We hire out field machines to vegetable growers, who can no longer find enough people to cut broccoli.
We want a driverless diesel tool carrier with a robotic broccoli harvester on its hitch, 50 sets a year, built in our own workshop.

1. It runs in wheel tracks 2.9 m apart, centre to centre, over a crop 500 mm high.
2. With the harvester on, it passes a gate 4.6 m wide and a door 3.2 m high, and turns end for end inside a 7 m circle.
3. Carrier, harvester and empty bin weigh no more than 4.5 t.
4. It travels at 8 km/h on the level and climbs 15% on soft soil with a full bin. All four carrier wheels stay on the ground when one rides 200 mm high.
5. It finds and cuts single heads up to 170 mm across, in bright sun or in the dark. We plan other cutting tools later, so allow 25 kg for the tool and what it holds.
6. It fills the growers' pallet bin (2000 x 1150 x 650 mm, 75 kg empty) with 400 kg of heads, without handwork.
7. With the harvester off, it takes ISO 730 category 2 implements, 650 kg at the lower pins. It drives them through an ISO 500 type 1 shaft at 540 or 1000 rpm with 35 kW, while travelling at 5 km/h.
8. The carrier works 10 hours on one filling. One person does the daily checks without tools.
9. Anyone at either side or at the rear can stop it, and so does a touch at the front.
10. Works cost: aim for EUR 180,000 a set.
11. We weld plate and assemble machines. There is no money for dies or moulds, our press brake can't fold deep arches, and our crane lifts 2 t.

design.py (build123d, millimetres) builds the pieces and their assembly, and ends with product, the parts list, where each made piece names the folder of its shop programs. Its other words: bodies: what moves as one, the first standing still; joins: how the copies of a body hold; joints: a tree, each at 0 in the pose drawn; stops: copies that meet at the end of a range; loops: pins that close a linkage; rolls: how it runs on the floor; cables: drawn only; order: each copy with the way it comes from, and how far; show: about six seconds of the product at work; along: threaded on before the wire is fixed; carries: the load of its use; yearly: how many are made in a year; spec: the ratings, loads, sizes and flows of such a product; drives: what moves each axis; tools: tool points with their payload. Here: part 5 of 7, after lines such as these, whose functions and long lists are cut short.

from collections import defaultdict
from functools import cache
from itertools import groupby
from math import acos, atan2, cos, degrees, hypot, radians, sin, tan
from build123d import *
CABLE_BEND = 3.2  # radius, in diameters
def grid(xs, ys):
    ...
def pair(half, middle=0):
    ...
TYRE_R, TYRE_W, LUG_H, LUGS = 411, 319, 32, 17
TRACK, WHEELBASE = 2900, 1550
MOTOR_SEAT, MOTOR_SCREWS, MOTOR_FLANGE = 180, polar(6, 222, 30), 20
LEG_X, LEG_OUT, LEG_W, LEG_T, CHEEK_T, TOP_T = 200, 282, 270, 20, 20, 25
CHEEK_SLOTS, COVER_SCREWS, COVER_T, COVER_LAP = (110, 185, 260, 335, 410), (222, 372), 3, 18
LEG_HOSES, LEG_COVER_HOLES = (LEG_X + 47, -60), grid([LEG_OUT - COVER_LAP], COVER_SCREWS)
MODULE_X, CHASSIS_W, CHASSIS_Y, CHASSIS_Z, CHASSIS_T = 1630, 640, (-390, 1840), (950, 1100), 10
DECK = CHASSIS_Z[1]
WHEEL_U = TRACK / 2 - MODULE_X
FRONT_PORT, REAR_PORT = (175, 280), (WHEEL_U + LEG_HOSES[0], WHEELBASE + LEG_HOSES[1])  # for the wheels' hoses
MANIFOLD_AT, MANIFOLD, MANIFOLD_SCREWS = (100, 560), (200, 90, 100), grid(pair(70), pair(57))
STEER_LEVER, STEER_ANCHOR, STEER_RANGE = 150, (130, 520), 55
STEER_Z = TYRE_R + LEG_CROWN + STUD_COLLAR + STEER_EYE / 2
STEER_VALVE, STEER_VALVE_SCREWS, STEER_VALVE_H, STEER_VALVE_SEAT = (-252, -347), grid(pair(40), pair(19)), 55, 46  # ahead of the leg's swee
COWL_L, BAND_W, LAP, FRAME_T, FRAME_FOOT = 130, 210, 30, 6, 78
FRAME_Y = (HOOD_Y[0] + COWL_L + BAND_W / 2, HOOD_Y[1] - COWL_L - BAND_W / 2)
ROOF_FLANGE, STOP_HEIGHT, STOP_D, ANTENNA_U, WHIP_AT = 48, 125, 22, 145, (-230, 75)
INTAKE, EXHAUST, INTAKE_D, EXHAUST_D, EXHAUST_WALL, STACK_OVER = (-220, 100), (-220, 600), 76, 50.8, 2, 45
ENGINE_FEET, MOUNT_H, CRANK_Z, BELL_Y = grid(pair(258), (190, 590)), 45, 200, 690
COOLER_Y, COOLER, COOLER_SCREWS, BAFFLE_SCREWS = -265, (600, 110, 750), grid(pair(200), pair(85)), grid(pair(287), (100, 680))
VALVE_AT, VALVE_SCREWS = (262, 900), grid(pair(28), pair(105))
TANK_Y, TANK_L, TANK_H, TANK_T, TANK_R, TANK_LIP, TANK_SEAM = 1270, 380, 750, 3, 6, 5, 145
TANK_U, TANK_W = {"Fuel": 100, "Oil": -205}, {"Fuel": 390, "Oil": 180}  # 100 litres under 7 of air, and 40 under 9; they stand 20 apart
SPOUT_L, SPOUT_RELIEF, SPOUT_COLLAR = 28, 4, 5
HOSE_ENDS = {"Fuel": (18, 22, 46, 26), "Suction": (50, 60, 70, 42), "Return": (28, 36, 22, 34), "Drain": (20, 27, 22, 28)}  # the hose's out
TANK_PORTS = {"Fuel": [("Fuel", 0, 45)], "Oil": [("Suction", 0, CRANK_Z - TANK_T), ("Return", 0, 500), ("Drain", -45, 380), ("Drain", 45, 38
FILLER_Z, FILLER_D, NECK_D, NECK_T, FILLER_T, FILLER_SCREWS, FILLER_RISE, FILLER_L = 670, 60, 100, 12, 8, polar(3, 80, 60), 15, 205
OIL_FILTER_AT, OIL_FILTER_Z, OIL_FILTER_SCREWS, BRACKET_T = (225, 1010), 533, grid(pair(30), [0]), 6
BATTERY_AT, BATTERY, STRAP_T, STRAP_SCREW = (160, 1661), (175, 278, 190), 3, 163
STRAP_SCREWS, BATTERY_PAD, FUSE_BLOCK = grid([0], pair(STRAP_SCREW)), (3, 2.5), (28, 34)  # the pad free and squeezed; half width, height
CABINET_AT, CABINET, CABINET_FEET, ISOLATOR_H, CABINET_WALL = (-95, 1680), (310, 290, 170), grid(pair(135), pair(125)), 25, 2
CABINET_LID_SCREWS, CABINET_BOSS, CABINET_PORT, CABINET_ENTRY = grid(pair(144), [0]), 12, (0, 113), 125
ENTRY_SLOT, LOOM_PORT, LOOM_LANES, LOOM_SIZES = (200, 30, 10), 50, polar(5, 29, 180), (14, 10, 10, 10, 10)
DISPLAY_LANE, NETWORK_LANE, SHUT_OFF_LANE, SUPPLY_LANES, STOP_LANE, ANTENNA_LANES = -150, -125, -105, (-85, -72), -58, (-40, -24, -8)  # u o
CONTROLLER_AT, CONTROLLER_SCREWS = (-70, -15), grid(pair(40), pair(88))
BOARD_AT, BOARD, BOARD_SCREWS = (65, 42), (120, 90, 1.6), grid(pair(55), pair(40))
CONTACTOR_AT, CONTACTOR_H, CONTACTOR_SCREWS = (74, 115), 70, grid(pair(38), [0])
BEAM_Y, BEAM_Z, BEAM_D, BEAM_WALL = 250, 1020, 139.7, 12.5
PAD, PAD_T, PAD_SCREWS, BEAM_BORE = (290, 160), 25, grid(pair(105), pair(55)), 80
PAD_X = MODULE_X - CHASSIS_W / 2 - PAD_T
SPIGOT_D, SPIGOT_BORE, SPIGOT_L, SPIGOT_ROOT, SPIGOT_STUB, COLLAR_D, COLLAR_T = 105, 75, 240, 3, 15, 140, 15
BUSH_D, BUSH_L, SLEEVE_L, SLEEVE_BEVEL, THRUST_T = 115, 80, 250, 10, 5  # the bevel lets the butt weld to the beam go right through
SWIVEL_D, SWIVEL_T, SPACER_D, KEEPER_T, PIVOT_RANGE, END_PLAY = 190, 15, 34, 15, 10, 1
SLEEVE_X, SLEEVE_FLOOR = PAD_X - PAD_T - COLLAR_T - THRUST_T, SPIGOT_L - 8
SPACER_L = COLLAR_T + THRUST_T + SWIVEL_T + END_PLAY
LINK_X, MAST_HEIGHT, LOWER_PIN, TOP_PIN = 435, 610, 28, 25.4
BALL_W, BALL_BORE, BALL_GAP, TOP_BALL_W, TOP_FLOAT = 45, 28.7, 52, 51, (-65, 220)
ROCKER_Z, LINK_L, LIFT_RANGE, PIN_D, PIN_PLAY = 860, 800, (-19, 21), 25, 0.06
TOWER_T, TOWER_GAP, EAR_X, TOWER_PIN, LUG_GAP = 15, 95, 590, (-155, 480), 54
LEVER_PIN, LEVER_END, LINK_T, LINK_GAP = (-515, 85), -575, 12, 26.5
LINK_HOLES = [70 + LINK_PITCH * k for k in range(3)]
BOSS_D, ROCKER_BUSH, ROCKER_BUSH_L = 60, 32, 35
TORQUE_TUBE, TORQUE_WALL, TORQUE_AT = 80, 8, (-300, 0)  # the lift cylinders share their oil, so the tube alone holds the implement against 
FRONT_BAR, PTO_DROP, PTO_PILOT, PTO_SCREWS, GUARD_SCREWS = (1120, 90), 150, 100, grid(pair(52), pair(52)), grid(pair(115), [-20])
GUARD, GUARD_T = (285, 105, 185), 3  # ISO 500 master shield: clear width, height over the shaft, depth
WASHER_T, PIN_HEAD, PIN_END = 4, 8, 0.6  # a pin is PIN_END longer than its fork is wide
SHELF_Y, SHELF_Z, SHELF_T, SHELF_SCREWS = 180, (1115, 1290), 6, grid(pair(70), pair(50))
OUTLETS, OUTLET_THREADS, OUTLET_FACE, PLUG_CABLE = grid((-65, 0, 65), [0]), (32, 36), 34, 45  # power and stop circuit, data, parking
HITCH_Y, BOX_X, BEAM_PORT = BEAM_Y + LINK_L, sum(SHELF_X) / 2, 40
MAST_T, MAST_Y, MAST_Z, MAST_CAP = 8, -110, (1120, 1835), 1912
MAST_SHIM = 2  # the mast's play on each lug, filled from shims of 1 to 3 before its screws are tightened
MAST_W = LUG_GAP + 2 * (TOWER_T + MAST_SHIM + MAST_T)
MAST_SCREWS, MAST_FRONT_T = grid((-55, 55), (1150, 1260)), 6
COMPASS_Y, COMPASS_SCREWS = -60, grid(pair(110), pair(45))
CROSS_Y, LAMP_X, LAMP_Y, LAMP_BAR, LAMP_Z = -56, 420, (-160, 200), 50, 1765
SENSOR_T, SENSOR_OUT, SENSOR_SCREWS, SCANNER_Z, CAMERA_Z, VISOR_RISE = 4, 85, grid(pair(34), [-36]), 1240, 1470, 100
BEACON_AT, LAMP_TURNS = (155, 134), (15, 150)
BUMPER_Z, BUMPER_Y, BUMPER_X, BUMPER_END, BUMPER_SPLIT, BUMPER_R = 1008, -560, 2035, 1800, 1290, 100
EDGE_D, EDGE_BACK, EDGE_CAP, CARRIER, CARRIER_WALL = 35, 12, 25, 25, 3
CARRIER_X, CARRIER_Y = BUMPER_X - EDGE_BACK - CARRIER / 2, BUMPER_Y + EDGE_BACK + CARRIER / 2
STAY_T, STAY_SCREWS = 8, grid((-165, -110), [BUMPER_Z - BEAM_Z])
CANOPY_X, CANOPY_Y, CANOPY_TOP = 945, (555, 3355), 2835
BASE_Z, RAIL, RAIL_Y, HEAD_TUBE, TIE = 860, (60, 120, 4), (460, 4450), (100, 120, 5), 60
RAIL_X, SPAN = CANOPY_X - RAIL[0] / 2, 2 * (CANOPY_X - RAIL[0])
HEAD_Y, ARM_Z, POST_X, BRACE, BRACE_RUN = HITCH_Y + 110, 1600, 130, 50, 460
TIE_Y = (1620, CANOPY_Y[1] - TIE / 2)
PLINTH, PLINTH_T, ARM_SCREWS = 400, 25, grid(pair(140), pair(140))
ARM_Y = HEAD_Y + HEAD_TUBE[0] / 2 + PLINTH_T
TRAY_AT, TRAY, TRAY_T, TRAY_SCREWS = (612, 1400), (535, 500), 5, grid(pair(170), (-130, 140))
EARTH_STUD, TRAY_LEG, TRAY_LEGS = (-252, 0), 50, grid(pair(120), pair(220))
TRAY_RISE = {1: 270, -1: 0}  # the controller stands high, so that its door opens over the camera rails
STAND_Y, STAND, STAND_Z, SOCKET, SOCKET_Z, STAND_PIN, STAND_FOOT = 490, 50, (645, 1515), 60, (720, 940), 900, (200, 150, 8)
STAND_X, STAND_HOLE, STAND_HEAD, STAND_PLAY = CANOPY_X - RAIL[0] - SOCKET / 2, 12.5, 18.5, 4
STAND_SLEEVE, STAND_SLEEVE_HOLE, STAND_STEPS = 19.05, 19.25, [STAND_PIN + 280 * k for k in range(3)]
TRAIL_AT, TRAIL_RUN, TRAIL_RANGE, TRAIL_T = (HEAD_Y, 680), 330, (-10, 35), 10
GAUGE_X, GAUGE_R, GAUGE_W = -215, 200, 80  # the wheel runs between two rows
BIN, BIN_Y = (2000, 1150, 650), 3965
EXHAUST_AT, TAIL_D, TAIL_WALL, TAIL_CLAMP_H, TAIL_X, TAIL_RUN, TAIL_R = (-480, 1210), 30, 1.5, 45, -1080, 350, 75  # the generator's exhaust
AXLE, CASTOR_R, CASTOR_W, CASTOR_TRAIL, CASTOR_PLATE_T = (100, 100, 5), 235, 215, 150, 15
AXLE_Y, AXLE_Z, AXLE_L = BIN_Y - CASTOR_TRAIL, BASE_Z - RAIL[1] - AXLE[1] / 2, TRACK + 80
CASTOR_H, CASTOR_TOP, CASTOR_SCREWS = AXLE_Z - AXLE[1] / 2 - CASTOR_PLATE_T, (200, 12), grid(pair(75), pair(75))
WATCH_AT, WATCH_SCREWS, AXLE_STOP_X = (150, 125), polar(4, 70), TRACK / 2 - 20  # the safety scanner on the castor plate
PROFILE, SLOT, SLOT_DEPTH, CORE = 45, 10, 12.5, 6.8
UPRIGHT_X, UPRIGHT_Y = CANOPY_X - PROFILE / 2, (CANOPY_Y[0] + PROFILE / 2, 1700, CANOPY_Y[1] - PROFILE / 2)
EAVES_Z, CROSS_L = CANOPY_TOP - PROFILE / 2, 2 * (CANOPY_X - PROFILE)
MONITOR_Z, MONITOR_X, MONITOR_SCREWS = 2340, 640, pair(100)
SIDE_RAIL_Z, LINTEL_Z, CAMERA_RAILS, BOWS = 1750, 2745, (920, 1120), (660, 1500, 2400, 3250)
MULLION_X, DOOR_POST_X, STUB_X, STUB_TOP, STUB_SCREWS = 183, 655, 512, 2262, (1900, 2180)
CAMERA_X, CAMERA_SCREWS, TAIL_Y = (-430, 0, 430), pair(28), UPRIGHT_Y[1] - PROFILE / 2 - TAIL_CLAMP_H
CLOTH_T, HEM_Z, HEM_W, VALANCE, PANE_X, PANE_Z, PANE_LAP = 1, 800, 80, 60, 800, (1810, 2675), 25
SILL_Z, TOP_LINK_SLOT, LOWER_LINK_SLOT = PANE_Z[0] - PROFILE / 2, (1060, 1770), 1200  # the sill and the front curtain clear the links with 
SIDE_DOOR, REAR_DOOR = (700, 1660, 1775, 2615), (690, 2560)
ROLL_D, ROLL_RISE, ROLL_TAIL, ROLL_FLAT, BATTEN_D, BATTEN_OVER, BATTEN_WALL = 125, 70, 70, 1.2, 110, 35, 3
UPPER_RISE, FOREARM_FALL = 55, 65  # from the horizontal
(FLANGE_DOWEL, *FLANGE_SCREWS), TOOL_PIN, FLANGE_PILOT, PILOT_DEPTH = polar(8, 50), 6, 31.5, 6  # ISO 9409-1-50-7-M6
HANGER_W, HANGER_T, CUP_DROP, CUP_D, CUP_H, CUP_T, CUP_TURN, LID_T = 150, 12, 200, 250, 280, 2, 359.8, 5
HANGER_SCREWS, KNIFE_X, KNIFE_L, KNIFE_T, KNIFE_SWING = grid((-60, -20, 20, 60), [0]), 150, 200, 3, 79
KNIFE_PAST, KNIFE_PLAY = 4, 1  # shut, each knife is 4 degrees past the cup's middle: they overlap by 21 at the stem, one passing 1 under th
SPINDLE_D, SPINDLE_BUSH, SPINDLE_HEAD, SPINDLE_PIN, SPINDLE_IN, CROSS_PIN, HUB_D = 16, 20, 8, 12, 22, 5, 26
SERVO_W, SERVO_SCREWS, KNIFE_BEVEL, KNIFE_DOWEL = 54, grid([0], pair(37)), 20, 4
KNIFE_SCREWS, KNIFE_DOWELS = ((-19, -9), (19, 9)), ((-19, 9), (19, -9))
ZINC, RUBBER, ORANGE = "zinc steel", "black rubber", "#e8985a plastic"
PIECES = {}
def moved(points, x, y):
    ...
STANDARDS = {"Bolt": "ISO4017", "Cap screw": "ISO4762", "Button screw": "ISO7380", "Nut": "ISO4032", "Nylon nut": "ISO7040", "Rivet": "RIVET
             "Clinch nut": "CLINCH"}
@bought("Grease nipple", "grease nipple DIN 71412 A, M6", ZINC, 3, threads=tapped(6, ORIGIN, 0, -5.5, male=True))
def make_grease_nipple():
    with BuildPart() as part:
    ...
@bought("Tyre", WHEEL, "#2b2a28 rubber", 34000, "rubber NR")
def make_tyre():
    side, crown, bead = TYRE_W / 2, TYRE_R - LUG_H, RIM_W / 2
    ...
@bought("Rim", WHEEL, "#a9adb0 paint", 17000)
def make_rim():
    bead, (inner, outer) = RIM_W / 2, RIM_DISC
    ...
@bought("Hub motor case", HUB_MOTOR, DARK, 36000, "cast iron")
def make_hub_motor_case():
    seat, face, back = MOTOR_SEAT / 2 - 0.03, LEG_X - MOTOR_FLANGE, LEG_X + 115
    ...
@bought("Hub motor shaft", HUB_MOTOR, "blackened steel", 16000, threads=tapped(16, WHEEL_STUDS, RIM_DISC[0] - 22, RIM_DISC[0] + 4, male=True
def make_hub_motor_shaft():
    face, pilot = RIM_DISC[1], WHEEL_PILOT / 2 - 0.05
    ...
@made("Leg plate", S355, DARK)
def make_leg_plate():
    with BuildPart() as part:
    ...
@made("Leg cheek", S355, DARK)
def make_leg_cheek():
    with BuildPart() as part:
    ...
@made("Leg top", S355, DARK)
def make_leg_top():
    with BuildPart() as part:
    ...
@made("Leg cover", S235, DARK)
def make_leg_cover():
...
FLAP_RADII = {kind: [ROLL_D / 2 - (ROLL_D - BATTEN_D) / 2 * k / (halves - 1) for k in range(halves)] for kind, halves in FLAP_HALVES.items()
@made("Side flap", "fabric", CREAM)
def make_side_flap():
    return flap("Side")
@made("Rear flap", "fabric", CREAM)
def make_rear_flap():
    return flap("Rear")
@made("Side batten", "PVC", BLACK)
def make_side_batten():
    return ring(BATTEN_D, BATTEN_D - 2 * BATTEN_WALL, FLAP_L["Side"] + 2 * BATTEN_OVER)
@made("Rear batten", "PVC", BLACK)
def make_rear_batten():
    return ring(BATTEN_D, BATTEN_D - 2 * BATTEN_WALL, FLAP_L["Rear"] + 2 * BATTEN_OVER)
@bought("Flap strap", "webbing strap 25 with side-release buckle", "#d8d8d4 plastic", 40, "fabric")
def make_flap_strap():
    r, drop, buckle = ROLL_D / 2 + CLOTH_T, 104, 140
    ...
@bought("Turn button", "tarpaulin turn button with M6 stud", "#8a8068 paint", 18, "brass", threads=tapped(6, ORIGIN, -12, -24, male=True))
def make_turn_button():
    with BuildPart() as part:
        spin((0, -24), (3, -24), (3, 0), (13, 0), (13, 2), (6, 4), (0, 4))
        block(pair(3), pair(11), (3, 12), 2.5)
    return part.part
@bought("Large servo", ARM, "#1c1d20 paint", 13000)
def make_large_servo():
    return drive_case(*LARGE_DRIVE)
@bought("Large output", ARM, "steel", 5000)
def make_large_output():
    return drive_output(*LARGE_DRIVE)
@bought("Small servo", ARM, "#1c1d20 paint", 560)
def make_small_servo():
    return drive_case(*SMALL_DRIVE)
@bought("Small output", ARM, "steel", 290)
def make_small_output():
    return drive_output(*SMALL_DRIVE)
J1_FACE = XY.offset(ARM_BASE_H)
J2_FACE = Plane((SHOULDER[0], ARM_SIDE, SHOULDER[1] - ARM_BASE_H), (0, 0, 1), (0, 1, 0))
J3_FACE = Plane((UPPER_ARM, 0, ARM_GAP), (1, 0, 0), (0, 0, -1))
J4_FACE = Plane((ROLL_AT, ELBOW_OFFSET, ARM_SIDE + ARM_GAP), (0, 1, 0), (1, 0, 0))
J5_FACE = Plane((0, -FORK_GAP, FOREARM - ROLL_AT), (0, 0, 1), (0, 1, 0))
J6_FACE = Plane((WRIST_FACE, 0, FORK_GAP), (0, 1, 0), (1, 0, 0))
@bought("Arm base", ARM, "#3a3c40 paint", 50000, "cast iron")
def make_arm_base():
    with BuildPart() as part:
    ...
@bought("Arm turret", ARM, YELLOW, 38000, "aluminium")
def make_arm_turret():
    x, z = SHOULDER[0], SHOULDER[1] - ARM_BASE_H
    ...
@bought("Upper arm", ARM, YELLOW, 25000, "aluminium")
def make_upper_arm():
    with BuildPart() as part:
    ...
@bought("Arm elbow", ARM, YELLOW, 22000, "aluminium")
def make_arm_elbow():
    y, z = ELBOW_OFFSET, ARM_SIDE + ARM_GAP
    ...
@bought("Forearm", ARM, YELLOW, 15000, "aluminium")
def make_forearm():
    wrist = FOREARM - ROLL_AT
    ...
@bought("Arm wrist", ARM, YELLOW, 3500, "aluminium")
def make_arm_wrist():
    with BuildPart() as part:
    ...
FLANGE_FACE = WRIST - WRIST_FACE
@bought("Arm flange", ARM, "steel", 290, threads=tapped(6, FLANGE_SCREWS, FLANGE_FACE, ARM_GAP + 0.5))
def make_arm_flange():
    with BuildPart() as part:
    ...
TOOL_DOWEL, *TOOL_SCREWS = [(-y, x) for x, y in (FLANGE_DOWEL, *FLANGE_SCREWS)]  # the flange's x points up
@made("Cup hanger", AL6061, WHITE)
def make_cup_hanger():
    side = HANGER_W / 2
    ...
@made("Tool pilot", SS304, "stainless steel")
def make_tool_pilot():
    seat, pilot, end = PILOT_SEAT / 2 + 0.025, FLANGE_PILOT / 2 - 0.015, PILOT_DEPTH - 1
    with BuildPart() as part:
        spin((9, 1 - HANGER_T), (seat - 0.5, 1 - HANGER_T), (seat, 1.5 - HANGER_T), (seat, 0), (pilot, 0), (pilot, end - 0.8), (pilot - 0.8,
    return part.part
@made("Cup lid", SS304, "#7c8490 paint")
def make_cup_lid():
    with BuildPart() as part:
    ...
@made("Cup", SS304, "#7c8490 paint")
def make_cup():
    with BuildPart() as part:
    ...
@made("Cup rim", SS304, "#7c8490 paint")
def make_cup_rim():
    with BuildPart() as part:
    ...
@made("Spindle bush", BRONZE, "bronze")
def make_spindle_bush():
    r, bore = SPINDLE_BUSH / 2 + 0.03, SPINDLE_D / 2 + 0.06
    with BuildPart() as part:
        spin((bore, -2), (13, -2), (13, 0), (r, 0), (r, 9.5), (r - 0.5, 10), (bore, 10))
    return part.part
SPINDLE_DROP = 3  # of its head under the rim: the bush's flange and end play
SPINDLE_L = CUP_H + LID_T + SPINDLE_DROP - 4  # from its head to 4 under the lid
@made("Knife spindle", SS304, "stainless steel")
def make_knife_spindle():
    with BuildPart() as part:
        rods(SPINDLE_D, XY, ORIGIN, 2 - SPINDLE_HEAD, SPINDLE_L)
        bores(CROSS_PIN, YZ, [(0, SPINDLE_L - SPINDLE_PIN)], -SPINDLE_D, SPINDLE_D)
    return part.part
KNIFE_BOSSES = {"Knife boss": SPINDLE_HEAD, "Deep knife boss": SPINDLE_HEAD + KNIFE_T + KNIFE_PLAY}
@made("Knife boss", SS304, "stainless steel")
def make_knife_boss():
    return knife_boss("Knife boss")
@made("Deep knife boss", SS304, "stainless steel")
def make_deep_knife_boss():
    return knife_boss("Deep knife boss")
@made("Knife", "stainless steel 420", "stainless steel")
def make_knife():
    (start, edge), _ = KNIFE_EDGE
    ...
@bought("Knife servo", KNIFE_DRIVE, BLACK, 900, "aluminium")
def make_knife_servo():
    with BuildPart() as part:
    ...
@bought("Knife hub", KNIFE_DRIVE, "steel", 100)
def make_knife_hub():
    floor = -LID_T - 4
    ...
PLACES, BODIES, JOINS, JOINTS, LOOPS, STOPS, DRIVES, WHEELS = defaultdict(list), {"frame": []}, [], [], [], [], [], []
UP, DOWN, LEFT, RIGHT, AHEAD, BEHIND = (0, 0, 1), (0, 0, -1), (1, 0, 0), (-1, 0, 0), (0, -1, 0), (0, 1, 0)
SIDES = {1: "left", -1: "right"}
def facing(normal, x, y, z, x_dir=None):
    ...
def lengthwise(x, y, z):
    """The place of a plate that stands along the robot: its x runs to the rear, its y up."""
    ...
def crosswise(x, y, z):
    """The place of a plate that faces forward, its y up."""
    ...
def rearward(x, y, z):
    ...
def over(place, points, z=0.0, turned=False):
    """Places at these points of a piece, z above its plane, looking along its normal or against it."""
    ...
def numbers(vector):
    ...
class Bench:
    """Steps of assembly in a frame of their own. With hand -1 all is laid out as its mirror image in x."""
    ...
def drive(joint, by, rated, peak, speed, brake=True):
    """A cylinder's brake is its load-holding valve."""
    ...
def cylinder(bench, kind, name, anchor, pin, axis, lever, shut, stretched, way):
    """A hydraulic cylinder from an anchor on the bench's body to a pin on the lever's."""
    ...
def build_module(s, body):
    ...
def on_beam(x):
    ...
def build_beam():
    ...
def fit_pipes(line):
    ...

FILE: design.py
def fit_pivot(line):
    """The spigot goes into the beam, and the left module is bolted on through keepers and spacers."""
    JOINTS.insert(0, {"name": "module pivot", "type": "hinge", "on": "frame", "moves": "left module", "at": [SLEEVE_X - SLEEVE_L / 2, BEAM_Y, BEAM_Z], "axis": list(LEFT), "range": [-PIVOT_RANGE, PIVOT_RANGE],
                      "holds_by": "load"})
    left, face = line.view(body="left module"), facing(RIGHT, PAD_X - PAD_T, BEAM_Y, BEAM_Z, BEHIND)
    bracket = left.aside()
    flange = bracket.plate("Beam flange", on_beam(PAD_X - PAD_T / 2))
    bracket.put("Pivot spigot", face, weld=flange)
    bracket.put("Thrust washer", face * Pos(0, 0, COLLAR_T))
    left.take(bracket, "pivot bracket", LEFT, 300)
    left.take(build_module(1, "left module"), "left module", LEFT, 300)
    for turn in (0, 180):
        half, way = face * Rot(0, 0, turn), (0, cos(radians(turn)), 0)
        spacers = [left.put("Keeper spacer", place, way) for place in over(half, PAD_SCREWS[2:])]
        left.plate("Keeper", half * Pos(0, 0, SPACER_L + KEEPER_T / 2), way)
    left.each("Bolt M20x100", over(face, PAD_SCREWS, SPACER_L + KEEPER_T), 120)
    STOPS.extend({"joint": "module pivot", "at": k * PIVOT_RANGE, "between": ["Swivel flange-1", spacer]} for k, spacer in zip((-1, 1), spacers))


def build_rocker():
    rocker = Bench("lift", Pos(0, BEAM_Y, ROCKER_Z))
    tube = rocker.put("Torque tube", lengthwise(-TORQUE_L / 2, *TORQUE_AT))
    plates, bosses = [], []
    for s in SIDES:
        half = rocker.view(hand=s)
        inner = half.plate("Link plate", lengthwise(LINK_X - (LINK_GAP + LINK_T) / 2, 0, 0), weld=tube)
        outer = half.plate("Link plate", lengthwise(LINK_X + (LINK_GAP + LINK_T) / 2, 0, 0), weld=tube)
        bosses.append(half.put("Rocker boss", facing(LEFT, LINK_X - BOSS_L / 2, 0, 0, DOWN), weld=[inner, outer]))
        plates += [inner, outer]
    rocker.plate("Front bar", crosswise(0, LEVER_END - LINK_T / 2, FRONT_BAR[1] / 2 - 3), weld=plates)
    plate = crosswise(0, TORQUE_AT[0], -PTO_DROP)
    rocker.plate("PTO plate", plate, DOWN, weld=tube)
    for s, boss in zip(SIDES, bosses):
        for k in (1, -1):
            rocker.view(hand=s).put("Rocker bush", facing((k, 0, 0), LINK_X + k * (BOSS_L / 2 - ROCKER_BUSH_L), 0, 0), press=boss)
        rocker.view(hand=s).each("Grease nipple", [facing(DOWN, LINK_X, 0, -BOSS_D / 2)])
    seat = plate * Pos(0, 0, LINK_T / 2)
    motor, shaft = rocker.copy("PTO motor", seat), rocker.copy("PTO shaft", seat, body="PTO")
    rocker.step([motor, shaft, rocker.copy("PTO elbows", seat)], AHEAD, 300)
    for place in over(seat, PTO_SCREWS, 16):
        rocker.follow([rocker.copy("Cap screw M12x30", place)], (0, -45, 0), (place.position.X, 0, 0), (0, 0, -300))
    guard = rearward(0, TORQUE_AT[0] + LINK_T / 2 + 2 * GUARD_T, -PTO_DROP)
    rocker.put("PTO guard", guard)
    rocker.each("Bolt M8x16", over(guard, GUARD_SCREWS, -GUARD_T))
    rocker.joint("lift", "frame", (0, 0, 0), LEFT, LIFT_RANGE)
    rocker.joint("PTO", "lift", (0, TORQUE_AT[0], -PTO_DROP), BEHIND)
    drive("PTO", (motor, shaft), 707, 900, 3240, False)  # the 540 rpm gear; the harvester has no shaft on it
    return rocker


def fit_hitch(line):
    line.take(build_rocker(), "rocker", DOWN, 400)
    anchor, pin = (LINK_X, BEAM_Y + TOWER_PIN[0], BEAM_Z + TOWER_PIN[1]), (LINK_X, BEAM_Y + LEVER_PIN[0], ROCKER_Z + LEVER_PIN[1])
    for s, side in SIDES.items():
        half = line.view(hand=s)
        half.put("Ear spacer", lengthwise(LINK_X + TOWER_GAP / 2 + TOWER_T + PIN_END / 2, BEAM_Y, ROCKER_Z), DOWN)
        half.pin("Rocker pin", facing(RIGHT, EAR_X + TOWER_T / 2, BEAM_Y, ROCKER_Z))
        parts = cylinder(half, "Lift", f"{side} lift", anchor, pin, LEFT, "lift", LIFT_SHUT, LIFT_OPEN, Vector(anchor) - Vector(pin))
        half.pin("Tower pin", facing(RIGHT, *anchor) * Pos(0, 0, -GRIPS["Tower pin"] / 2))
        half.pin("Lever pin", facing(RIGHT, *pin) * Pos(0, 0, -GRIPS["Lever pin"] / 2), "lift")
        link = half.aside("lift")
        bar = link.plate("Lower link", lengthwise(LINK_X, BEAM_Y, ROCKER_Z))
        link.plate("Ball end", lengthwise(LINK_X, HITCH_Y, ROCKER_Z), BEHIND, weld=bar)
        half.take(link, f"{side} lower link", BEHIND, 600)
        for along in LINK_HOLES[1:]:
            half.pin("Lever pin", facing(RIGHT, LINK_X + GRIPS["Lever pin"] / 2, BEAM_Y + along, ROCKER_Z), "lift")
    drive("lift", parts, 10500, 20000, 13)  # 1250 kg on the pins at 40 bar, port relief at 80; one of the two cylinders is named
    top = (0, BEAM_Y, ROCKER_Z + MAST_HEIGHT)
    line.step([line.copy(piece, lengthwise(*top), body=piece.lower()) for piece in ("Top link", "Top link rod")], BEHIND, 300)
    line.pin("Top pin", facing(RIGHT, *top) * Pos(0, 0, -GRIPS["Top pin"] / 2))
    line.joint("top link", "frame", top, LEFT)
    line.joint("top link rod", "top link", (0, HITCH_Y, top[2]), BEHIND, TOP_FLOAT, "slide", holds_by="load")  # floats: with the hitch right up, the castors still follow a dip of 800


def fit_stop_box(bench, seat):
    bench.put("Stop box", seat, travel=60)
    bench.each("Cap screw M5x12", over(seat, STOP_BOX_SCREWS, 4), 90)
    bench.put("Stop button", seat * Pos(0, 0, STOP_BOX), travel=60)


def fit_mast(line):
    mast = line.aside()
    front = mast.plate("Mast front", crosswise(0, MAST_Y - MAST_FRONT_T / 2, 0))
    sides = [mast.plate("Mast side", lengthwise(s * (MAST_W - MAST_T) / 2, 0, 0), BEHIND, weld=front) for s in SIDES]
    top = Pos(0, COMPASS_Y, MAST_CAP + MAST_FRONT_T)
    mast.plate("Mast top", top * Pos(0, 0, -MAST_FRONT_T / 2), weld=sides)
    for s, side in zip(SIDES, sides):
        half = mast.view(hand=s)
        arm = half.plate("Mast arm", crosswise(0, CROSS_Y, LAMP_Z), LEFT, weld=side)
        half.put("Lamp bar", rearward(LAMP_X, LAMP_Y[0] - LAMP_OVER, LAMP_Z), LEFT, weld=arm)
    line.take(mast, "mast", AHEAD, 400)
    for s in SIDES:
        half = line.view(hand=s)
        half.follow([half.copy("Mast shim", lengthwise((MAST_W - MAST_SHIM) / 2 - MAST_T, 0, 0), "z")], (0, 0, 380), (0, 600, 0))
        half.each("Bolt M12x25", over(lengthwise(MAST_W / 2, 0, 0), MAST_SCREWS))
        for y, turn in zip(LAMP_Y, LAMP_TURNS):
            half.put("Work lamp", Pos(LAMP_X, y, LAMP_Z + LAMP_BAR / 2) * Rot(0, 0, turn), even="x")
        half.each("Nylon nut M10", [facing(DOWN, LAMP_X, y, LAMP_Z - LAMP_BAR / 2) for y in LAMP_Y])
        half.put("Junction box" if s > 0 else "Hitch valve", BOX_PLATE * Pos(0, 0, SHELF_T / 2), UP, even="x")
        half.each("Cap screw M6x16", over(BOX_PLATE, SHELF_SCREWS, -SHELF_T / 2, True))
    line.each("Implement socket", OUTLET_SEATS)
    line.put("Bridging plug", OUTLET_SEATS[2] * Pos(0, 0, OUTLET_FACE), travel=30)
    housing = Pos(BOX_PLATE.position + Vector(0, -(SHELF_T + JUNCTION[2]) / 2, JUNCTION[1] / 2))
    fit_stop_box(line, housing)
    line.step([line.copy(f"Compass {part}", top) for part in ("base", "radome")], UP, 150)
    line.each("Bolt M8x20", over(top, COMPASS_SCREWS, -MAST_FRONT_T, True))
    line.put("Signal tower", top * Pos(*BEACON_AT, 0))
    line.each("Nylon nut M10", over(top, [BEACON_AT], -MAST_FRONT_T, True))
    for sensor, z in (("Camera", CAMERA_Z), ("Scanner", SCANNER_Z)):
        shelf = Pos(0, MAST_Y - MAST_FRONT_T, z)
        for place in (shelf, shelf * Pos(0, 0, VISOR_RISE) * Rot(0, 180, 0)):
            line.put("Sensor shelf", place, AHEAD)
            line.each("Cap screw M6x10", over(place * crosswise(0, 0, 0), SENSOR_SCREWS, SENSOR_T))
        line.put(sensor, shelf * Pos(0, -SENSOR_OUT, 0), AHEAD)
        line.each("Cap screw M6x12", over(shelf, [(0, -SENSOR_OUT)], -SENSOR_T, True))


def fit_centre_bumper(line):
    bumper, stay_x = line.aside(), EAR_X + (TOWER_T + STAY_T) / 2
    carrier = bumper.put("Centre carrier", lengthwise(-CENTRE_L / 2, CARRIER_Y, BUMPER_Z))
    for s in SIDES:
        bumper.plate("Bumper stay", on_beam(s * stay_x), BEHIND, weld=carrier)
    edge = bumper.put("Centre edge", Pos(0, CARRIER_Y, BUMPER_Z), AHEAD, glue=carrier)
    for x in pair((CENTRE_L - EDGE_CAP) / 2):
        bumper.put("Edge cap", Pos(x, CARRIER_Y, BUMPER_Z), AHEAD, glue=edge)
    line.take(bumper, "centre bumper", AHEAD, 800)
    for s in SIDES:
        line.view(hand=s).each("Bolt M12x25", over(on_beam(stay_x), STAY_SCREWS, STAY_T / 2))

def fit_castor(half, name):
    """A castor, and over it a safety scanner and a stop button."""
    seat, hub, wheel = Pos(TRACK / 2, AXLE_Y, CASTOR_H), (TRACK / 2, BIN_Y, CASTOR_R), f"{name} wheel"
    unit = [half.copy("Castor head", seat, "x"), half.copy("Castor fork", seat, "x", name)] + [half.copy(f"Castor {part}", lengthwise(*hub), body=wheel) for part in ("rim", "tyre")]
    half.step(unit, DOWN, 100)
    half.each("Bolt M12x45", over(seat, CASTOR_SCREWS, CASTOR_PLATE_T))
    half.each("Nylon nut M12", over(seat, CASTOR_SCREWS, -CASTOR_TOP[1], True), 25)
    half.joint(name, half.body, seat.position, UP, slack=True)  # swivels freely, all round
    half.joint(wheel, name, hub, LEFT)
    WHEELS.append([wheel, unit[-1]])
    watch = seat * Pos(*WATCH_AT)
    half.put("Safety scanner", watch * Pos(0, 0, CASTOR_PLATE_T))
    half.each("Cap screw M5x25", over(watch, WATCH_SCREWS, 0, True), 40)
    fit_stop_box(half, Pos(AXLE_STOP_X, AXLE_Y, AXLE_Z + AXLE[1] / 2))


def build_base(works):
    """The harvester's welded base and headstock, with castors, parking legs and encoder wheel."""
    rail_z = BASE_Z - RAIL[1] / 2
    lower = works.put("Head tube", lengthwise(-SPAN / 2, HEAD_Y, rail_z))
    halves = [works.view(hand=s) for s in SIDES]
    rails = [half.put("Base rail", facing(BEHIND, RAIL_X, RAIL_Y[0], rail_z, LEFT), LEFT, weld=lower) for half in halves]
    ties = [works.put("Tie tube", lengthwise(-SPAN / 2, y, BASE_Z - TIE / 2), UP, weld=rails) for y in TIE_Y]
    posts = [half.put("Centre post", Pos(POST_X, HEAD_Y, BASE_Z), weld=lower) for half in halves]
    upper = works.put("Head tube", lengthwise(-SPAN / 2, HEAD_Y, ARM_Z), UP, weld=posts)
    for half, rail, post in zip(halves, rails, posts):
        half.put("Outer post", Pos(RAIL_X, HEAD_Y, BASE_Z), LEFT, weld=[rail, upper])
        half.put("Brace", facing((1, 0, 1), POST_X + HEAD_TUBE[0] / 2, HEAD_Y, BASE_Z + POST_H - BRACE_RUN, (-1, 0, 1)), BEHIND, weld=[post, upper])
        for x in pair((BALL_GAP + TOWER_T) / 2, LINK_X):
            half.plate("Lower lug", lengthwise(x, HITCH_Y, ROCKER_Z), AHEAD, weld=lower)
        half.plate("Top lug", lengthwise((LUG_GAP + TOWER_T) / 2, HITCH_Y, ROCKER_Z + MAST_HEIGHT), AHEAD, weld=upper)
        bearers = [lower, ties[0]]
        if TRAY_RISE[half.hand]:
            bearers = [half.put("Tray leg", Pos(*TRAY_AT, BASE_Z) * Pos(x, y), BEHIND, 100, weld=bearers[y > 0]) for x, y in TRAY_LEGS]
        half.plate("Tray", Pos(*TRAY_AT, BASE_Z + TRAY_RISE[half.hand] + TRAY_T / 2), BEHIND, 100, weld=bearers)
        for y in UPRIGHT_Y:
            half.put("Rail sleeve", Pos(UPRIGHT_X, y, BASE_Z - RAIL[1]), weld=rail)
        half.put("Tie sleeve", Pos(DOOR_POST_X, UPRIGHT_Y[2], BASE_Z - TIE), weld=ties[1])
        half.put("Stand socket", Pos(STAND_X, STAND_Y, SOCKET_Z[0]), even="x", weld=rail)
    axle = works.put("Axle", lengthwise(-AXLE_L / 2, AXLE_Y, AXLE_Z), DOWN, weld=rails)
    for half in halves:
        half.plate("Castor plate", Pos(TRACK / 2, AXLE_Y, CASTOR_H + CASTOR_PLATE_T / 2), DOWN, weld=axle)
    works.plate("Arm plinth", rearward(0, ARM_Y - PLINTH_T / 2, ARM_Z), weld=[upper, *posts])
    x, grip = GAUGE_X + GAUGE_HUB + TRAIL_T / 2, GRIPS["Trail pin"]
    lugs = [works.plate("Trail lug", lengthwise(a, *TRAIL_AT), DOWN, weld=lower) for a in pair((grip - TRAIL_T) / 2, x)]
    stops = [works.put("Trail stop", place, weld=lugs) for place in over(lengthwise(x - grip / 2 - 5, *TRAIL_AT), TRAIL_STOPS)]
    trail, root = works.aside("trailing arm"), lengthwise(x, *TRAIL_AT) * Rot(0, 0, -TRAIL_SLOPE)
    arm = trail.plate("Trail arm", root)
    trail.put("Trail boss", root * Pos(0, 0, -GAUGE_W / 2), weld=arm)
    hub = over(root, [(TRAIL_L, 0)], -TRAIL_T / 2, True)[0]
    wheel = trail.copy("Encoder wheel", hub * Pos(0, 0, GAUGE_HUB), body="encoder wheel")
    trail.step([trail.copy("Encoder hub", hub), wheel], RIGHT, 200)
    trail.each("Cap screw M6x20", over(root * Pos(TRAIL_L, 0), GAUGE_SCREWS, TRAIL_T / 2))
    works.take(trail, "trailing arm", (0, 1, -1), 300)
    works.pin("Trail pin", facing(RIGHT, x + grip / 2, *TRAIL_AT))
    works.joint("trailing arm", "harvester", (x, *TRAIL_AT), LEFT, TRAIL_RANGE, holds_by="load", after={"lift": 10})  # the wheel rides on the ground, and drops to its stop as the hitch rises
    works.joint("encoder wheel", "trailing arm", (GAUGE_X, TRAIL_AT[0] + TRAIL_RUN, GAUGE_R), LEFT)
    STOPS.extend({"joint": "trailing arm", "at": a, "between": [arm, stop]} for a, stop in zip(TRAIL_RANGE, stops))
    WHEELS.append(["encoder wheel", wheel])
    for half, side in zip(halves, SIDES.values()):
        fit_castor(half, f"{side} castor")
        stand, y = half.aside(), STAND_Y + STAND_PLAY / 2
        foot = stand.plate("Stand foot", Pos(STAND_X, y, STAND_Z[0] - STAND_FOOT[2] / 2))
        leg = stand.put("Stand", Pos(STAND_X, y, STAND_Z[0]), weld=foot)
        for z in STAND_STEPS:
            stand.put("Stand sleeve", rearward(STAND_X, y - STAND / 2, z), weld=leg)
        half.take(stand, f"{side} stand", DOWN, 900)
        half.each("Cap screw M12x70", [crosswise(STAND_X, y - STAND / 2, STAND_PIN)], 100)
        half.each("Nylon nut M12", [rearward(STAND_X, STAND_Y + SOCKET / 2, STAND_PIN)])
        tray = Pos(*TRAY_AT, BASE_Z + TRAY_RISE[half.hand] + TRAY_T)
        half.each("Bolt M8x20", over(tray, [EARTH_STUD], -TRAY_T, True))
        half.each("Nylon nut M8", over(tray, [EARTH_STUD]))
        half.step([half.view(hand=1).copy(piece, Pos(half.point(*tray.position))) for piece in (["Arm controller"] if half.hand > 0 else ["Generator", "Generator tank", "Generator silencer"])], UP, 900)
        half.each("Bolt M8x20", over(tray, TRAY_SCREWS, -TRAY_T, True))


ARM_LINKS = ("Arm turret", "Upper arm", "Arm elbow", "Forearm", "Arm wrist", "Arm flange")
ARM_AXES = (  # face, angle as drawn, range from there, rated and peak N m, degrees a second
    (J1_FACE, 0, (-170, 170), 1200, 2400, 205),
    (J2_FACE, -UPPER_RISE, (UPPER_RISE - 100, UPPER_RISE + 140), 1600, 3200, 205),
    (J3_FACE, -UPPER_RISE - FOREARM_FALL, (-40, 263), 800, 1600, 260),
    (J4_FACE, 0, (-200, 200), 51, 130, 415),
    (J5_FACE, FOREARM_FALL, (-145 - FOREARM_FALL, 145 - FOREARM_FALL), 51, 130, 415),
    (J6_FACE, 0, (-270, 270), 31, 80, 880),
)
ARM_FRAMES = [facing(BEHIND, 0, ARM_Y, ARM_Z, DOWN)]


def fit_arm(works):
    """The ranges are the arm's own; its controller's zones keep it clear of frame, canopy, bin and cutter."""
    unit, body = [works.copy("Arm base", ARM_FRAMES[0])], works.body
    for k, (link, (face, angle, span, rated, peak, speed)) in enumerate(zip(ARM_LINKS, ARM_AXES)):
        seat, name, size = ARM_FRAMES[-1] * face.location, f"arm {k + 1}", "Large" if k < 3 else "Small"
        ARM_FRAMES.append(seat * Rot(0, 0, angle))
        servo = [works.copy(f"{size} servo", seat, body=body), works.copy(f"{size} output", seat, body=name)]
        unit += [*servo, works.copy(link, ARM_FRAMES[-1], body=name)]
        works.joint(name, body, seat.position, Plane(seat).z_dir, span)
        drive(name, servo, rated, peak, speed)
        body = name
    works.step(unit, BEHIND, 300)
    for place in over(ARM_FRAMES[0], ARM_SCREWS, 24):
        works.put("Cap screw M16x45", place, travel=60)
    return (ARM_FRAMES[-1] * Pos(0, 0, FLANGE_FACE)).position


def fit_cutter(works, flange):
    wrist = works.view(Pos(flange) * Pos(0, HANGER_T / 2, 0), body="arm 6")
    tool, under = wrist.aside(), -CUP_DROP - LID_T
    lid = tool.plate("Cup lid", Pos(0, 0, under + LID_T / 2))
    cup = tool.put("Cup", Pos(0, 0, under - CUP_H) * Rot(0, 0, -90), DOWN, weld=lid)
    rim = tool.plate("Cup rim", Pos(0, 0, under - CUP_H - LID_T / 2), DOWN, weld=cup)
    hanger = tool.plate("Cup hanger", rearward(0, 0, 0), UP)
    tool.put("Tool pilot", crosswise(0, -HANGER_T / 2, 0), travel=30, press=hanger)
    tool.put(f"Dowel {TOOL_PIN}x20", over(rearward(0, HANGER_T / 2, 0), [TOOL_DOWEL], 0, True)[0], travel=30, press=hanger)
    tool.each("Cap screw M6x16", over(Pos(), HANGER_SCREWS, under, True), 320)
    for turn, name, (piece, depth) in zip((0, 180), ("left knife", "right knife"), KNIFE_BOSSES.items()):
        axis = Rot(0, 0, turn) * Pos(KNIFE_X, 0, 0)
        swung, low = axis * Rot(0, 0, 180 + KNIFE_PAST - KNIFE_SWING), under - CUP_H - LID_T
        tool.put("Spindle bush", axis * Pos(0, 0, low), DOWN, press=rim)
        servo = [tool.copy("Knife servo", axis * Pos(0, 0, -CUP_DROP)), tool.copy("Knife hub", swung * Pos(0, 0, -CUP_DROP), body=name)]
        tool.step(servo, UP, 100)
        tool.each("Cap screw M5x10", over(axis, SERVO_SCREWS, 5 - CUP_DROP))
        head = swung * Pos(0, 0, low - SPINDLE_DROP)
        shaft = tool.aside(name)
        spindle = shaft.put("Knife spindle", head)
        boss, blade = shaft.plate(piece, head * Pos(0, 0, -depth / 2), DOWN, weld=spindle), head * Pos(0, 0, -depth - KNIFE_T)
        for place in over(blade, KNIFE_DOWELS):
            shaft.put(f"Dowel {KNIFE_DOWEL}x10", place, DOWN, 20, press=boss)
        tool.take(shaft, f"{name} spindle", DOWN, 320)
        tool.put(f"Dowel {CROSS_PIN}x{HUB_D}", head * lengthwise(-HUB_D / 2, 0, SPINDLE_L - SPINDLE_PIN), travel=40, body=name, press=spindle)
        tool.put("Knife", blade, DOWN, body=name)
        tool.each("Cap screw M5x10", over(blade, KNIFE_SCREWS, 0, True), body=name)
        tool.joint(name, "arm 6", head.position, UP, (0, KNIFE_SWING))
        drive(name, servo, 25, 35, 200, False)
    wrist.take(tool, "cutter", BEHIND, 200)
    wrist.each("Cap screw M6x25", over(rearward(0, 0, 0), TOOL_SCREWS, HANGER_T / 2))


def fit_canopy_frame(works):
    def screws(way, spots, length=55, bench=works):
        bench.each(f"Cap screw M8x{length}", [facing(way, *spot) * Pos(0, 0, SEAT) for spot in spots], 80)

    front, middle, rear = UPRIGHT_Y
    for piece, y in zip(("Front upright", "Middle upright", "Rear upright"), UPRIGHT_Y):
        works.each(piece, over(Pos(0, y, BASE_Z), grid(pair(UPRIGHT_X), [0])))
    works.each("Cap screw M8x140", over(Pos(0, 0, BASE_Z - RAIL[1]), grid(pair(UPRIGHT_X), UPRIGHT_Y), 0, True), 160)
    works.each("Door post", over(Pos(0, rear, BASE_Z), grid(pair(DOOR_POST_X), [0])))
    works.each("Cap screw M8x80", over(Pos(0, rear, BASE_Z - TIE), grid(pair(DOOR_POST_X), [0]), 0, True), 100)
    rails = (("Sill rail", front, SILL_Z), ("Front lintel", front, LINTEL_Z), ("Cross rail", middle, CAMERA_RAILS[0]), ("Camera rail", middle, CAMERA_RAILS[1]),
             ("Monitor rail", middle, MONITOR_Z), ("Rear lintel", rear, LINTEL_Z))
    for piece, y, z in rails:
        works.put(piece, lengthwise(-CROSS_L / 2, y, z), BEHIND if y > front else AHEAD, 60)
    for s in SIDES:
        screws(LEFT, [(UPRIGHT_X, y, z) for _, y, z in rails], bench=works.view(hand=s))
    sill = SILL_Z + PROFILE / 2
    for piece, x in (("Mullion", MULLION_X), ("Mullion", -MULLION_X), ("Computer post", STUB_X)):
        works.put(piece, Pos(x, front, sill), AHEAD, 60)
    screws(DOWN, [(x, front, SILL_Z) for x in (*pair(MULLION_X), STUB_X)])
    screws(UP, [(x, front, LINTEL_Z) for x in pair(MULLION_X)] + [(x, rear, LINTEL_Z) for x in pair(DOOR_POST_X)])
    works.put("Vision computer", Pos(STUB_X + PROFILE / 2, front, sill), BEHIND)
    screws(RIGHT, [(STUB_X, front, z) for z in STUB_SCREWS], 50)
    fit_stop_box(works, Pos(STUB_X + PROFILE / 2, front, sill) * DOOR_STOP.location)
    works.put("Exhaust clamp", crosswise(-UPRIGHT_X, middle - PROFILE / 2, EXHAUST_AT[1]), travel=40)
    screws(BEHIND, [(-UPRIGHT_X, middle, EXHAUST_AT[1])], 50)
    for x in CAMERA_X:
        works.put("Crop camera", Pos(x, middle, CAMERA_RAILS[1] - PROFILE / 2), BEHIND, 150)
    screws(UP, [(x + side, middle, CAMERA_RAILS[1]) for x in CAMERA_X for side in CAMERA_SCREWS], 50)
    works.put("Monitor", Pos(MONITOR_X, middle, MONITOR_Z - PROFILE / 2), BEHIND, 150)
    screws(UP, [(MONITOR_X + side, middle, MONITOR_Z) for side in MONITOR_SCREWS], 50)
    for x in pair(UPRIGHT_X):
        works.put("Side rail", rearward(x, middle + PROFILE / 2, SIDE_RAIL_Z), (x, 0, 0), 60)
        works.put("Eaves rail", rearward(x, CANOPY_Y[0], EAVES_Z), UP, 60)
    screws(AHEAD, [(x, middle, SIDE_RAIL_Z) for x in pair(UPRIGHT_X)])
    screws(BEHIND, [(x, rear, SIDE_RAIL_Z) for x in pair(UPRIGHT_X)])
    screws(UP, [(x, y, EAVES_Z) for x in pair(UPRIGHT_X) for y in UPRIGHT_Y])
    for y in BOWS:
        works.put("Cross rail", lengthwise(-CROSS_L / 2, y, EAVES_Z), UP, 60)
    for s in SIDES:
        screws(LEFT, [(UPRIGHT_X, y, EAVES_Z) for y in BOWS], bench=works.view(hand=s))


def fit_canopy(works):
    canopy, t = works.aside(), CLOTH_T / 2
    roof = canopy.plate("Canopy roof", Pos(0, sum(CANOPY_Y) / 2, CANOPY_TOP + t))
    sides = [canopy.plate(piece, lengthwise(s * (CANOPY_X + t), 0, 0), (s, 0, 0), sew=roof) for piece, s in (("Left curtain", 1), ("Right curtain", -1))]
    front = canopy.plate("Front curtain", crosswise(0, CANOPY_Y[0] - t, 0), sew=[roof, *sides])
    rear = canopy.plate("Rear curtain", rearward(0, CANOPY_Y[1] + t, 0), sew=[roof, *sides])
    canopy.plate("Pane", crosswise(0, CANOPY_Y[0] - 3 * t, 0), sew=front)
    canopy.plate("Valance", crosswise(0, CANOPY_Y[0] - 3 * t, 0), sew=front)
    canopy.plate("Valance", rearward(0, CANOPY_Y[1] + 3 * t, 0), sew=rear)
    for s in SIDES:
        canopy.view(hand=s).plate("Curtain hem", crosswise(0, CANOPY_Y[0] - 3 * t, 0), sew=front)
        canopy.view(hand=s).plate("Curtain hem", rearward(0, CANOPY_Y[1] + 3 * t, 0), sew=rear)
    canopy.plate("Heat shield", lengthwise(-CANOPY_X - 3 * t, TAIL_Y, EXHAUST_AT[1]), RIGHT, sew=sides[1])
    out = ROLL_D / 2 + 2 * CLOTH_T
    for kind, wall, axis in (("Side", sides[0], crosswise(CANOPY_X + out, sum(SIDE_DOOR[:2]) / 2, SIDE_DOOR[3] + ROLL_RISE)), ("Rear", rear, lengthwise(0, CANOPY_Y[1] + out, REAR_DOOR[1] + ROLL_RISE))):
        way, length = Plane(axis).x_dir, FLAP_L[kind]
        rolled = canopy.put(f"{kind} flap", axis, way, sew=wall)
        canopy.put(f"{kind} batten", axis * Pos(FLAP_RADII[kind][0] - FLAP_RADII[kind][1], ROLL_FLAT, -length / 2 - BATTEN_OVER), travel=length + 100, glue=rolled)
        for along in pair(0.35 * length):
            strap = canopy.copy("Flap strap", axis * Pos(0, 0, along))
            canopy.step([strap], way, 100, in_place="tied")
            canopy.join(strap, sew=wall)
    works.take(canopy, "canopy", UP, 2200)
    works.each("Turn button", over(crosswise(0, CANOPY_Y[0], 0), BUTTON_HOLES, 2 * CLOTH_T), 30)
    works.each("Turn button", over(rearward(0, CANOPY_Y[1], 0), BUTTON_HOLES, 2 * CLOTH_T), 30)
    for s in SIDES:
        works.view(hand=s).each("Turn button", over(lengthwise(CANOPY_X, 0, 0), SIDE_BUTTON_HOLES, CLOTH_T), 30)
    works.put("Generator pipe", facing(RIGHT, TAIL_X + TAIL_REACH, TAIL_Y, EXHAUST_AT[1], UP), travel=TAIL_REACH, clamp=["Generator silencer-1", "Exhaust clamp-1"])


def fit_harvester(line):
    works, top = Bench("harvester"), (0, HITCH_Y, ROCKER_Z + MAST_HEIGHT)
    works.joint("harvester", "lift", (0, HITCH_Y, ROCKER_Z), LEFT)
    LOOPS.append({"between": ["top link rod", "harvester"], "at": list(top), "axis": list(LEFT)})
    build_base(works)
    flange = fit_arm(works)
    fit_cutter(works, flange)
    fit_canopy_frame(works)
    fit_canopy(works)
    line.take(works, "harvester", BEHIND, 1600)
    hitched = line.view(body="harvester")
    for s in SIDES:
        hitched.view(hand=s).pin("Lower pin", facing(RIGHT, LINK_X + GRIPS["Lower pin"] / 2, HITCH_Y, ROCKER_Z))
    hitched.pin("Top pin", facing(RIGHT, *top) * Pos(0, 0, -GRIPS["Top pin"] / 2))
    line.each("Link plug", [seat * Pos(0, 0, OUTLET_FACE) for seat in OUTLET_SEATS[:2]], 30)
    box = hitched.put("Bin", Pos(0, BIN_Y, BASE_Z), rests=["Base rail-1", "Base rail-2"])
    strap = hitched.copy("Bin strap", Pos(0, BIN_Y, BASE_Z))
    hitched.step([strap], UP, 100, in_place="tied")
    hitched.join(strap, tie=box)
    return flange


BOX_PLATE = crosswise(BOX_X, SHELF_Y, sum(SHELF_Z) / 2)
OUTLET_SEATS = over(BOX_PLATE, OUTLETS, SHELF_T / 2, True)
LINE = Bench("frame")
LINE.take(build_module(-1, "frame"), "right module", UP, 300)
LINE.take(build_beam(), "beam", LEFT, 300)
LINE.each("Bolt M20x45", over(on_beam(PAD_T - PAD_X), PAD_SCREWS))
fit_pivot(LINE)
fit_hitch(LINE)
fit_mast(LINE)
fit_centre_bumper(LINE)
fit_pipes(LINE)
FLANGE = fit_harvester(LINE)

for standard in sorted(set(PLACES) - set(PIECES)):
    kind, size = standard.rsplit(" ", 1)
    PIECES[standard] = {"bought": f"{STANDARDS[kind]} {size}"}


# ---------------------------------------------------------------- Hoses and cables

CABLES = []
FRAME = Bench("frame")
CHASSIS = {1: Bench("left module", Pos(MODULE_X, 0, 0)), -1: Bench("frame", Pos(MODULE_X, 0, 0), -1)}
BAYS = {s: CHASSIS[s].view(Pos(s * MODULE_X, 0, 0), 1) for s in SIDES}
SHELF, HIGH, LOW = BEAM_Z - 4, BEAM_Z + 20, BEAM_Z - 20  # the three levels at which lines pass the ribs and the beam
BLOCK_FRONT, BLOCK_BACK = pair(MANIFOLD[1] / 2, MANIFOLD_AT[1])
VALVE_FACE, PUMP_SIDE, PUMP_Z = VALVE_AT[0] - 42, 48, DECK + CRANK_Z
WORK_PORTS, INLET_Y = (DECK + 76, DECK + 98), 785  # heights of the valve block's ports; the pumps' common inlet
FUEL_END, SUCTION_END, RETURN_END, MOTOR_DRAIN_END, PUMP_DRAIN_END = [(TANK_U[kind] + u, TANK_Y - TANK_L / 2 - SPOUT_L - HOSE_ENDS[port][2], DECK + TANK_T + z) for kind in TANK_U for port, u, z in TANK_PORTS[kind]]
CONTROLLER_TOP, ENTRY_Z = DECK + ISOLATOR_H + CABINET_BOSS + 48, DECK + ISOLATOR_H + CABINET_ENTRY
BOX_Y, BOX_Z = SHELF_Y - (SHELF_T + JUNCTION[2]) / 2, pair(JUNCTION[1] / 2, sum(SHELF_Z) / 2)


def lay(d, *runs, finish=RUBBER):
    """A hose or cable with rounded corners; from one body to the next it hangs in a free loop. Its ties, and its end fittings and plugs on bought units, are left out"""
    through = []
    for body, spots in groupby([spot for run in runs for spot in run], lambda spot: spot[0]):
        corners = [corner for _, corner in spots]
        legs = [b - a for a, b in zip(corners, corners[1:])]
        wanted = [0] + [CABLE_BEND * d * tan(radians(a.get_angle(b)) / 2) for a, b in zip(legs, legs[1:])] + [0]
        room = [min(1, (leg.length - 1) / (a + b + 0.01)) for leg, a, b in zip(legs, wanted, wanted[1:])]
        reach = [length * min(room[max(k - 1, 0):k + 1]) for k, length in enumerate(wanted)]
        for k, leg in enumerate(legs):
            way = leg.normalized()
            through += [[body, numbers(spot), numbers(way)] for spot in (corners[k] + way * reach[k], corners[k + 1] - way * reach[k + 1])]
    CABLES.append({"d": d, "finish": finish, "through": through})


def via_beam(lane, dy, z, *onward):
    """From a lane of the left chassis through the pivot's spigot, and on inside the beam through corners (x, dy, z)."""
    return CHASSIS[1].at((lane, BEAM_Y + dy, z), (SLEEVE_X - SLEEVE_L - MODULE_X, BEAM_Y + dy, z)) + FRAME.at(*[(x, BEAM_Y + v, w) for x, v, w in ((EAR_X, dy, z), *onward)])


def to_tank(s):
    """A motor's drain, from the engine well up to the oil tank."""
    u, _, z = MOTOR_DRAIN_END
    return CHASSIS[s].at((-192, 770, 1400), (u, 900, z), MOTOR_DRAIN_END)


def socket(s, k):
    """Where the k-th row of sockets lies across the vehicle controller."""
    return CABINET_AT[0] + s * (CONTROLLER_AT[0] - 31 + 12.5 * k)


def terminal(i, j):
    """The terminal block in one corner of the stop board."""
    return CABINET_AT[0] + BOARD_AT[0] + 38 * i, CABINET_AT[1] + BOARD_AT[1] + 38 * j, DECK + ISOLATOR_H + CABINET_BOSS + BOARD[2] + 14


def from_cabinet(s, k, z, lane):
    """The k-th loom from the vehicle controller, down through the cabinet's port and forward into a lane."""
    (u, y), start = moved([CABINET_PORT], *CABINET_AT)[0], socket(s, k)
    du, dy = LOOM_LANES[k]
    rear, top = y - 90 - 18 * k, CONTROLLER_TOP + 60 + 8 * k
    return CHASSIS[s].at((start, rear, CONTROLLER_TOP), (start, rear, top), (u + du, y + dy, top), (u + du, y + dy, z), (lane, y - 72, z))


def lay_wheels(s):
    """To each hub motor: two pressure hoses, brake release, speed sensor and case drain."""
    chassis, leg = CHASSIS[s], CHASSIS[s].view(Pos(TRACK / 2 + LEG_HOSES[0], 0, TYRE_R), body=f"{SIDES[s]} steering")
    for d, du, dy, z, slot, lift, land in ((18, -10, -15, 1030, 3, 7, -35), (18, 10, -15, 1030, 2, 7, 5), (8, -13, 18, LOW, 3, -10, -15), (6, 13, 18, LOW, 2, -10, 30), (14, 0, 10, LOW, 1, 0, 50)):
        (u, y), motor, height = moved([FRONT_PORT], du, dy)[0], ((MOTOR_SEAT / 2 - 2) ** 2 - land ** 2) ** 0.5, CHEEK_SLOTS[slot] + lift
        top, back, level = 880 + 32 * (dy > 0), FRONT_PORT[1] + 120 + 36 * (dy > 0) + 22 * (slot < 2), TYRE_R + height
        lay(d, chassis.at((u, BLOCK_FRONT, z), (u, y, z), (u, y, top), (u, back, top), (u, back, level), (u - 25, back - 65, level)), leg.at((0, LEG_W / 2 + 45, height), (0, land, height), (0, land, motor)))
        u, y = moved([REAR_PORT], du, -dy)[0]
        lay(d, chassis.at((u, BLOCK_BACK, z), (u, y, z), (u, y, TYRE_R + ((MOTOR_SEAT / 2 - 2) ** 2 - (y - WHEELBASE) ** 2) ** 0.5)))
    barrel = chassis.view(body=f"{SIDES[s]} steering barrel")
    for u, y in ((-285, 240), (-265, 460)):
        z, port = STEER_Z + (y < 300) * 12 - 4, WHEEL_U + STEER_LEVER - 25 + (STEER_ANCHOR[0] - STEER_LEVER) * y / STEER_ANCHOR[1]
        lay(10, chassis.at((u, STEER_VALVE[1] + 30, z), (u, y - 120, z)), barrel.at((port - 40, y, z), (port + 1, y, z)))


def lay_engine(s):
    """Hoses are drawn by their outside: 50 has a bore of 38, 30 and 28 of 19, 26 and 22 of 16, 20 of 13, 18 of 10, 14 of 8."""
    chassis, bay, core = CHASSIS[s], BAYS[s], COOLER_Y + COOLER[1] / 2
    u, _, z = FUEL_END
    lay(18, chassis.at(FUEL_END, (u, 738, z)) + bay.at((-235, 738, z), (-235, 650, 1350), (-235, 450, 1350), (-163, 450, 1350)))  # fuel
    lay(50, chassis.at(SUCTION_END, (SUCTION_END[0], INLET_Y, PUMP_Z), (-PUMP_SIDE, INLET_Y, PUMP_Z)))  # suction, 75 L/min at 1.1 m/s
    lobe = 1000 if s > 0 else 988
    lay(20, chassis.at((40, lobe, 1335), (120, lobe, 1335), (240, 1058, 1335), (240, 1058, 1150), (240, VALVE_AT[1] + 87, 1150)))  # to the valve block
    lay(8, chassis.at((25, lobe, 1410), (110, lobe, 1385), (VALVE_AT[0] + 15, 1015, 1335), (VALVE_AT[0] + 15, 1015, 1200), (VALVE_AT[0] + 15, VALVE_AT[1] + 87, 1200)))  # load sensing, back to the pump's compensator
    lay(22, chassis.at((250, 813, 1190), (250, 750, 1190), (280, 640, 1210), (280, core, 1210)))  # return, to the oil cooler
    u, _, z = PUMP_DRAIN_END
    lay(20, chassis.at((4 - PUMP_SIDE, 845, 1365), (u, 845, 1365), (u, 930, z), PUMP_DRAIN_END))  # the pumps' case, with the flushing oil, straight to the tank
    (u, y), z = OIL_FILTER_AT, DECK + OIL_FILTER_Z - 30
    lay(28, chassis.at((285, core, 1290), (285, -70, 1290), (305, 50, 1290), (305, 720, 1290), (u + 26, 870, 1290), (u + 26, 870, z), (u + 26, y - 45, z)))  # from the cooler to the filter, low and away from the exhaust
    lay(28, chassis.at((u - 26, y - 45, z), (u - 26, 870, z), (RETURN_END[0], 870, z), RETURN_END))  # and into the tank, under the oil's level
    lay(14, chassis.at((285, 813, 1205), (285, 760, 1205), (280, 660, 1245), (280, 130, 1245), (255, 60, 1245), (255, 20, 1370), (290, -100, 1520), (64, -128, 1520)))  # fan
    filler = (TANK_U["Fuel"], TANK_Y - TANK_L / 2 - NECK_T - FILLER_OUT - 30, DECK + TANK_T + FILLER_Z)
    lay(8, bay.at((-115, 330, 1440), (-205, 330, 1440), (-205, 400, 1390), (-205, 725, 1390), (-60, 725, 1400)) + chassis.at((60, 820, 1490), (filler[0], 930, 1520), (filler[0], 930, filler[2]), filler))  # fuel return
    lay(38, bay.at((220, COOLER_Y + 55, 1770), (220, -30, 1770), (85, 90, 1660)))  # coolant
    lay(38, bay.at((-250, COOLER_Y + 55, 1320), (-250, -70, 1320), (-160, 40, 1320)))
    lay(46, bay.at((INTAKE[0], INTAKE[1] + 155, 1825), (INTAKE[0], 410, 1825), (205, 410, 1825), (205, 410, 1675)))  # air
    ends, terminals = ((222, 600, 1340), (125, BELL_Y, 1365)), (FUSE_BLOCK, (9, 18))  # plus on the fuse block, minus on its pole
    for (u, y), z, end, (half, height), inlet, colour in zip(moved(BATTERY_POLES, *BATTERY_AT), (1380, 1400), ends, terminals, SUPPLY_LANES, ("#a3161c rubber", RUBBER)):
        top, side, stop, row = DECK + BATTERY[2], 309, socket(s, 5), y / 12 + 1470
        lay(12, chassis.at((u, y, top + height), (u, y, z), (side, y - 30, z), (side, 930, z), (side - 15, 840, z + 70)), bay.at((end[0], 800, z + 70), (end[0], end[1] + 50, end[2] + 40), (end[0], end[1] + 30, end[2]), end), finish=colour)  # starter and earth
        lay(6, chassis.at((u - half, y, top + 12), (u - 110, y, top + 12), (u - 110, 1500, top + 12 + (y > 1600) * 10), (inlet, 1500, ENTRY_Z), (inlet, 1570, ENTRY_Z), (stop, row, ENTRY_Z),
                          (stop, row, CONTROLLER_TOP)), finish=colour)


def lay_looms(s):
    chassis, bay = CHASSIS[s], BAYS[s]
    lay(10, from_cabinet(s, 1, 1050, 12), chassis.at((12, BLOCK_BACK, 1050)))  # brake valve and inputs
    lay(10, from_cabinet(s, 2, 1035, -10), chassis.at((-10, 1070, 1035), (-75, 1005, 1035), (-75, 1005, 1500)), bay.at((0, 850, 1520), (0, BELL_Y - 90, 1520)))  # engine
    lay(10, from_cabinet(s, 3, 1022, -25), chassis.at((-25, 1075, 1022), (-60, 1015, 1022), (-60, 1015, 1410), (-60, 900, 1410), (-25, 900, 1410)))  # pump solenoids
    lay(10, from_cabinet(s, 4, 1008, 0), chassis.at((0, 1200, 1008), (1, 1130, 1072), (185, 1000, 1072), (195, 1000, 1255), (VALVE_AT[0] - 12, 978, 1255)))  # valve block
    lay(6, chassis.at((WHEEL_U + 17, 0, 1126), (0, 0, 1126), (56, 40, LOW), (56, BLOCK_FRONT, LOW)))  # steering angle
    lay(5, chassis.at((-300, BUMPER_Y, BUMPER_Z + 17), (-300, BUMPER_Y, 1050), (-340, -420, 1050), (-340, 50, 1050), (-280, 50, 1050), (-200, 118, 1056), (-200, 200, 1056), (8, 300, 1056), (8, BLOCK_FRONT, 1056)))  # safety edge
    side, z = FRAME_X - FRAME_T - 10, DECK + STOP_HEIGHT
    lay(5, chassis.at((side, FRAME_Y[0] + 11, z), (side, FRAME_Y[0] + 60, z), (side - 10, 100, z + 50), (side - 10, 1400, z + 50), (side, FRAME_Y[1] - 60, z), (side, FRAME_Y[1] - 11, z)))  # from one stop button to the next
    board = terminal(-1, -1) if s > 0 else (socket(s, 2), 1600, CONTROLLER_TOP)
    lay(5, chassis.at((side, FRAME_Y[1], z + 11), (side, FRAME_Y[1], z + 45), (290, 1485, z + 45), (STOP_LANE, 1485, ENTRY_Z), (STOP_LANE, 1570, ENTRY_Z), (*board[:2], ENTRY_Z), board))
    u, y = s * CABINET_AT[0], CABINET_AT[1]
    for d, k in ((9, -1), (6, 1)):  # the valve outputs' supply, to the contactors and back; coils and mirror contacts, by way of the controller's plug
        x, z = u + CONTACTOR_AT[0] + 16 * k, ENTRY_Z + 5 * k + 5
        end = (u + CONTROLLER_AT[0] + 44, y + 54 - 7 * k, CONTROLLER_TOP)
        lay(d, bay.at((x, y + CONTACTOR_AT[1], DECK + ISOLATOR_H + CABINET_BOSS + CONTACTOR_H), (x, y + CONTACTOR_AT[1], z), (*end[:2], z), end))
    x, over_lid = u + CONTACTOR_AT[0] - 16, ENTRY_Z + 36  # the engine's fuel shut-off valve hangs on the contactors too
    lay(6, bay.at((x, y + CONTACTOR_AT[1] + 14, DECK + ISOLATOR_H + CABINET_BOSS + CONTACTOR_H), (x, y + CONTACTOR_AT[1] + 14, over_lid)) +
        chassis.at((SHUT_OFF_LANE, 1620, over_lid), (SHUT_OFF_LANE, 1570, ENTRY_Z), (SHUT_OFF_LANE, 1050, ENTRY_Z), (SHUT_OFF_LANE, 1050, 1545)) + bay.at((20, 850, 1545), (20, BELL_Y - 90, 1545)))
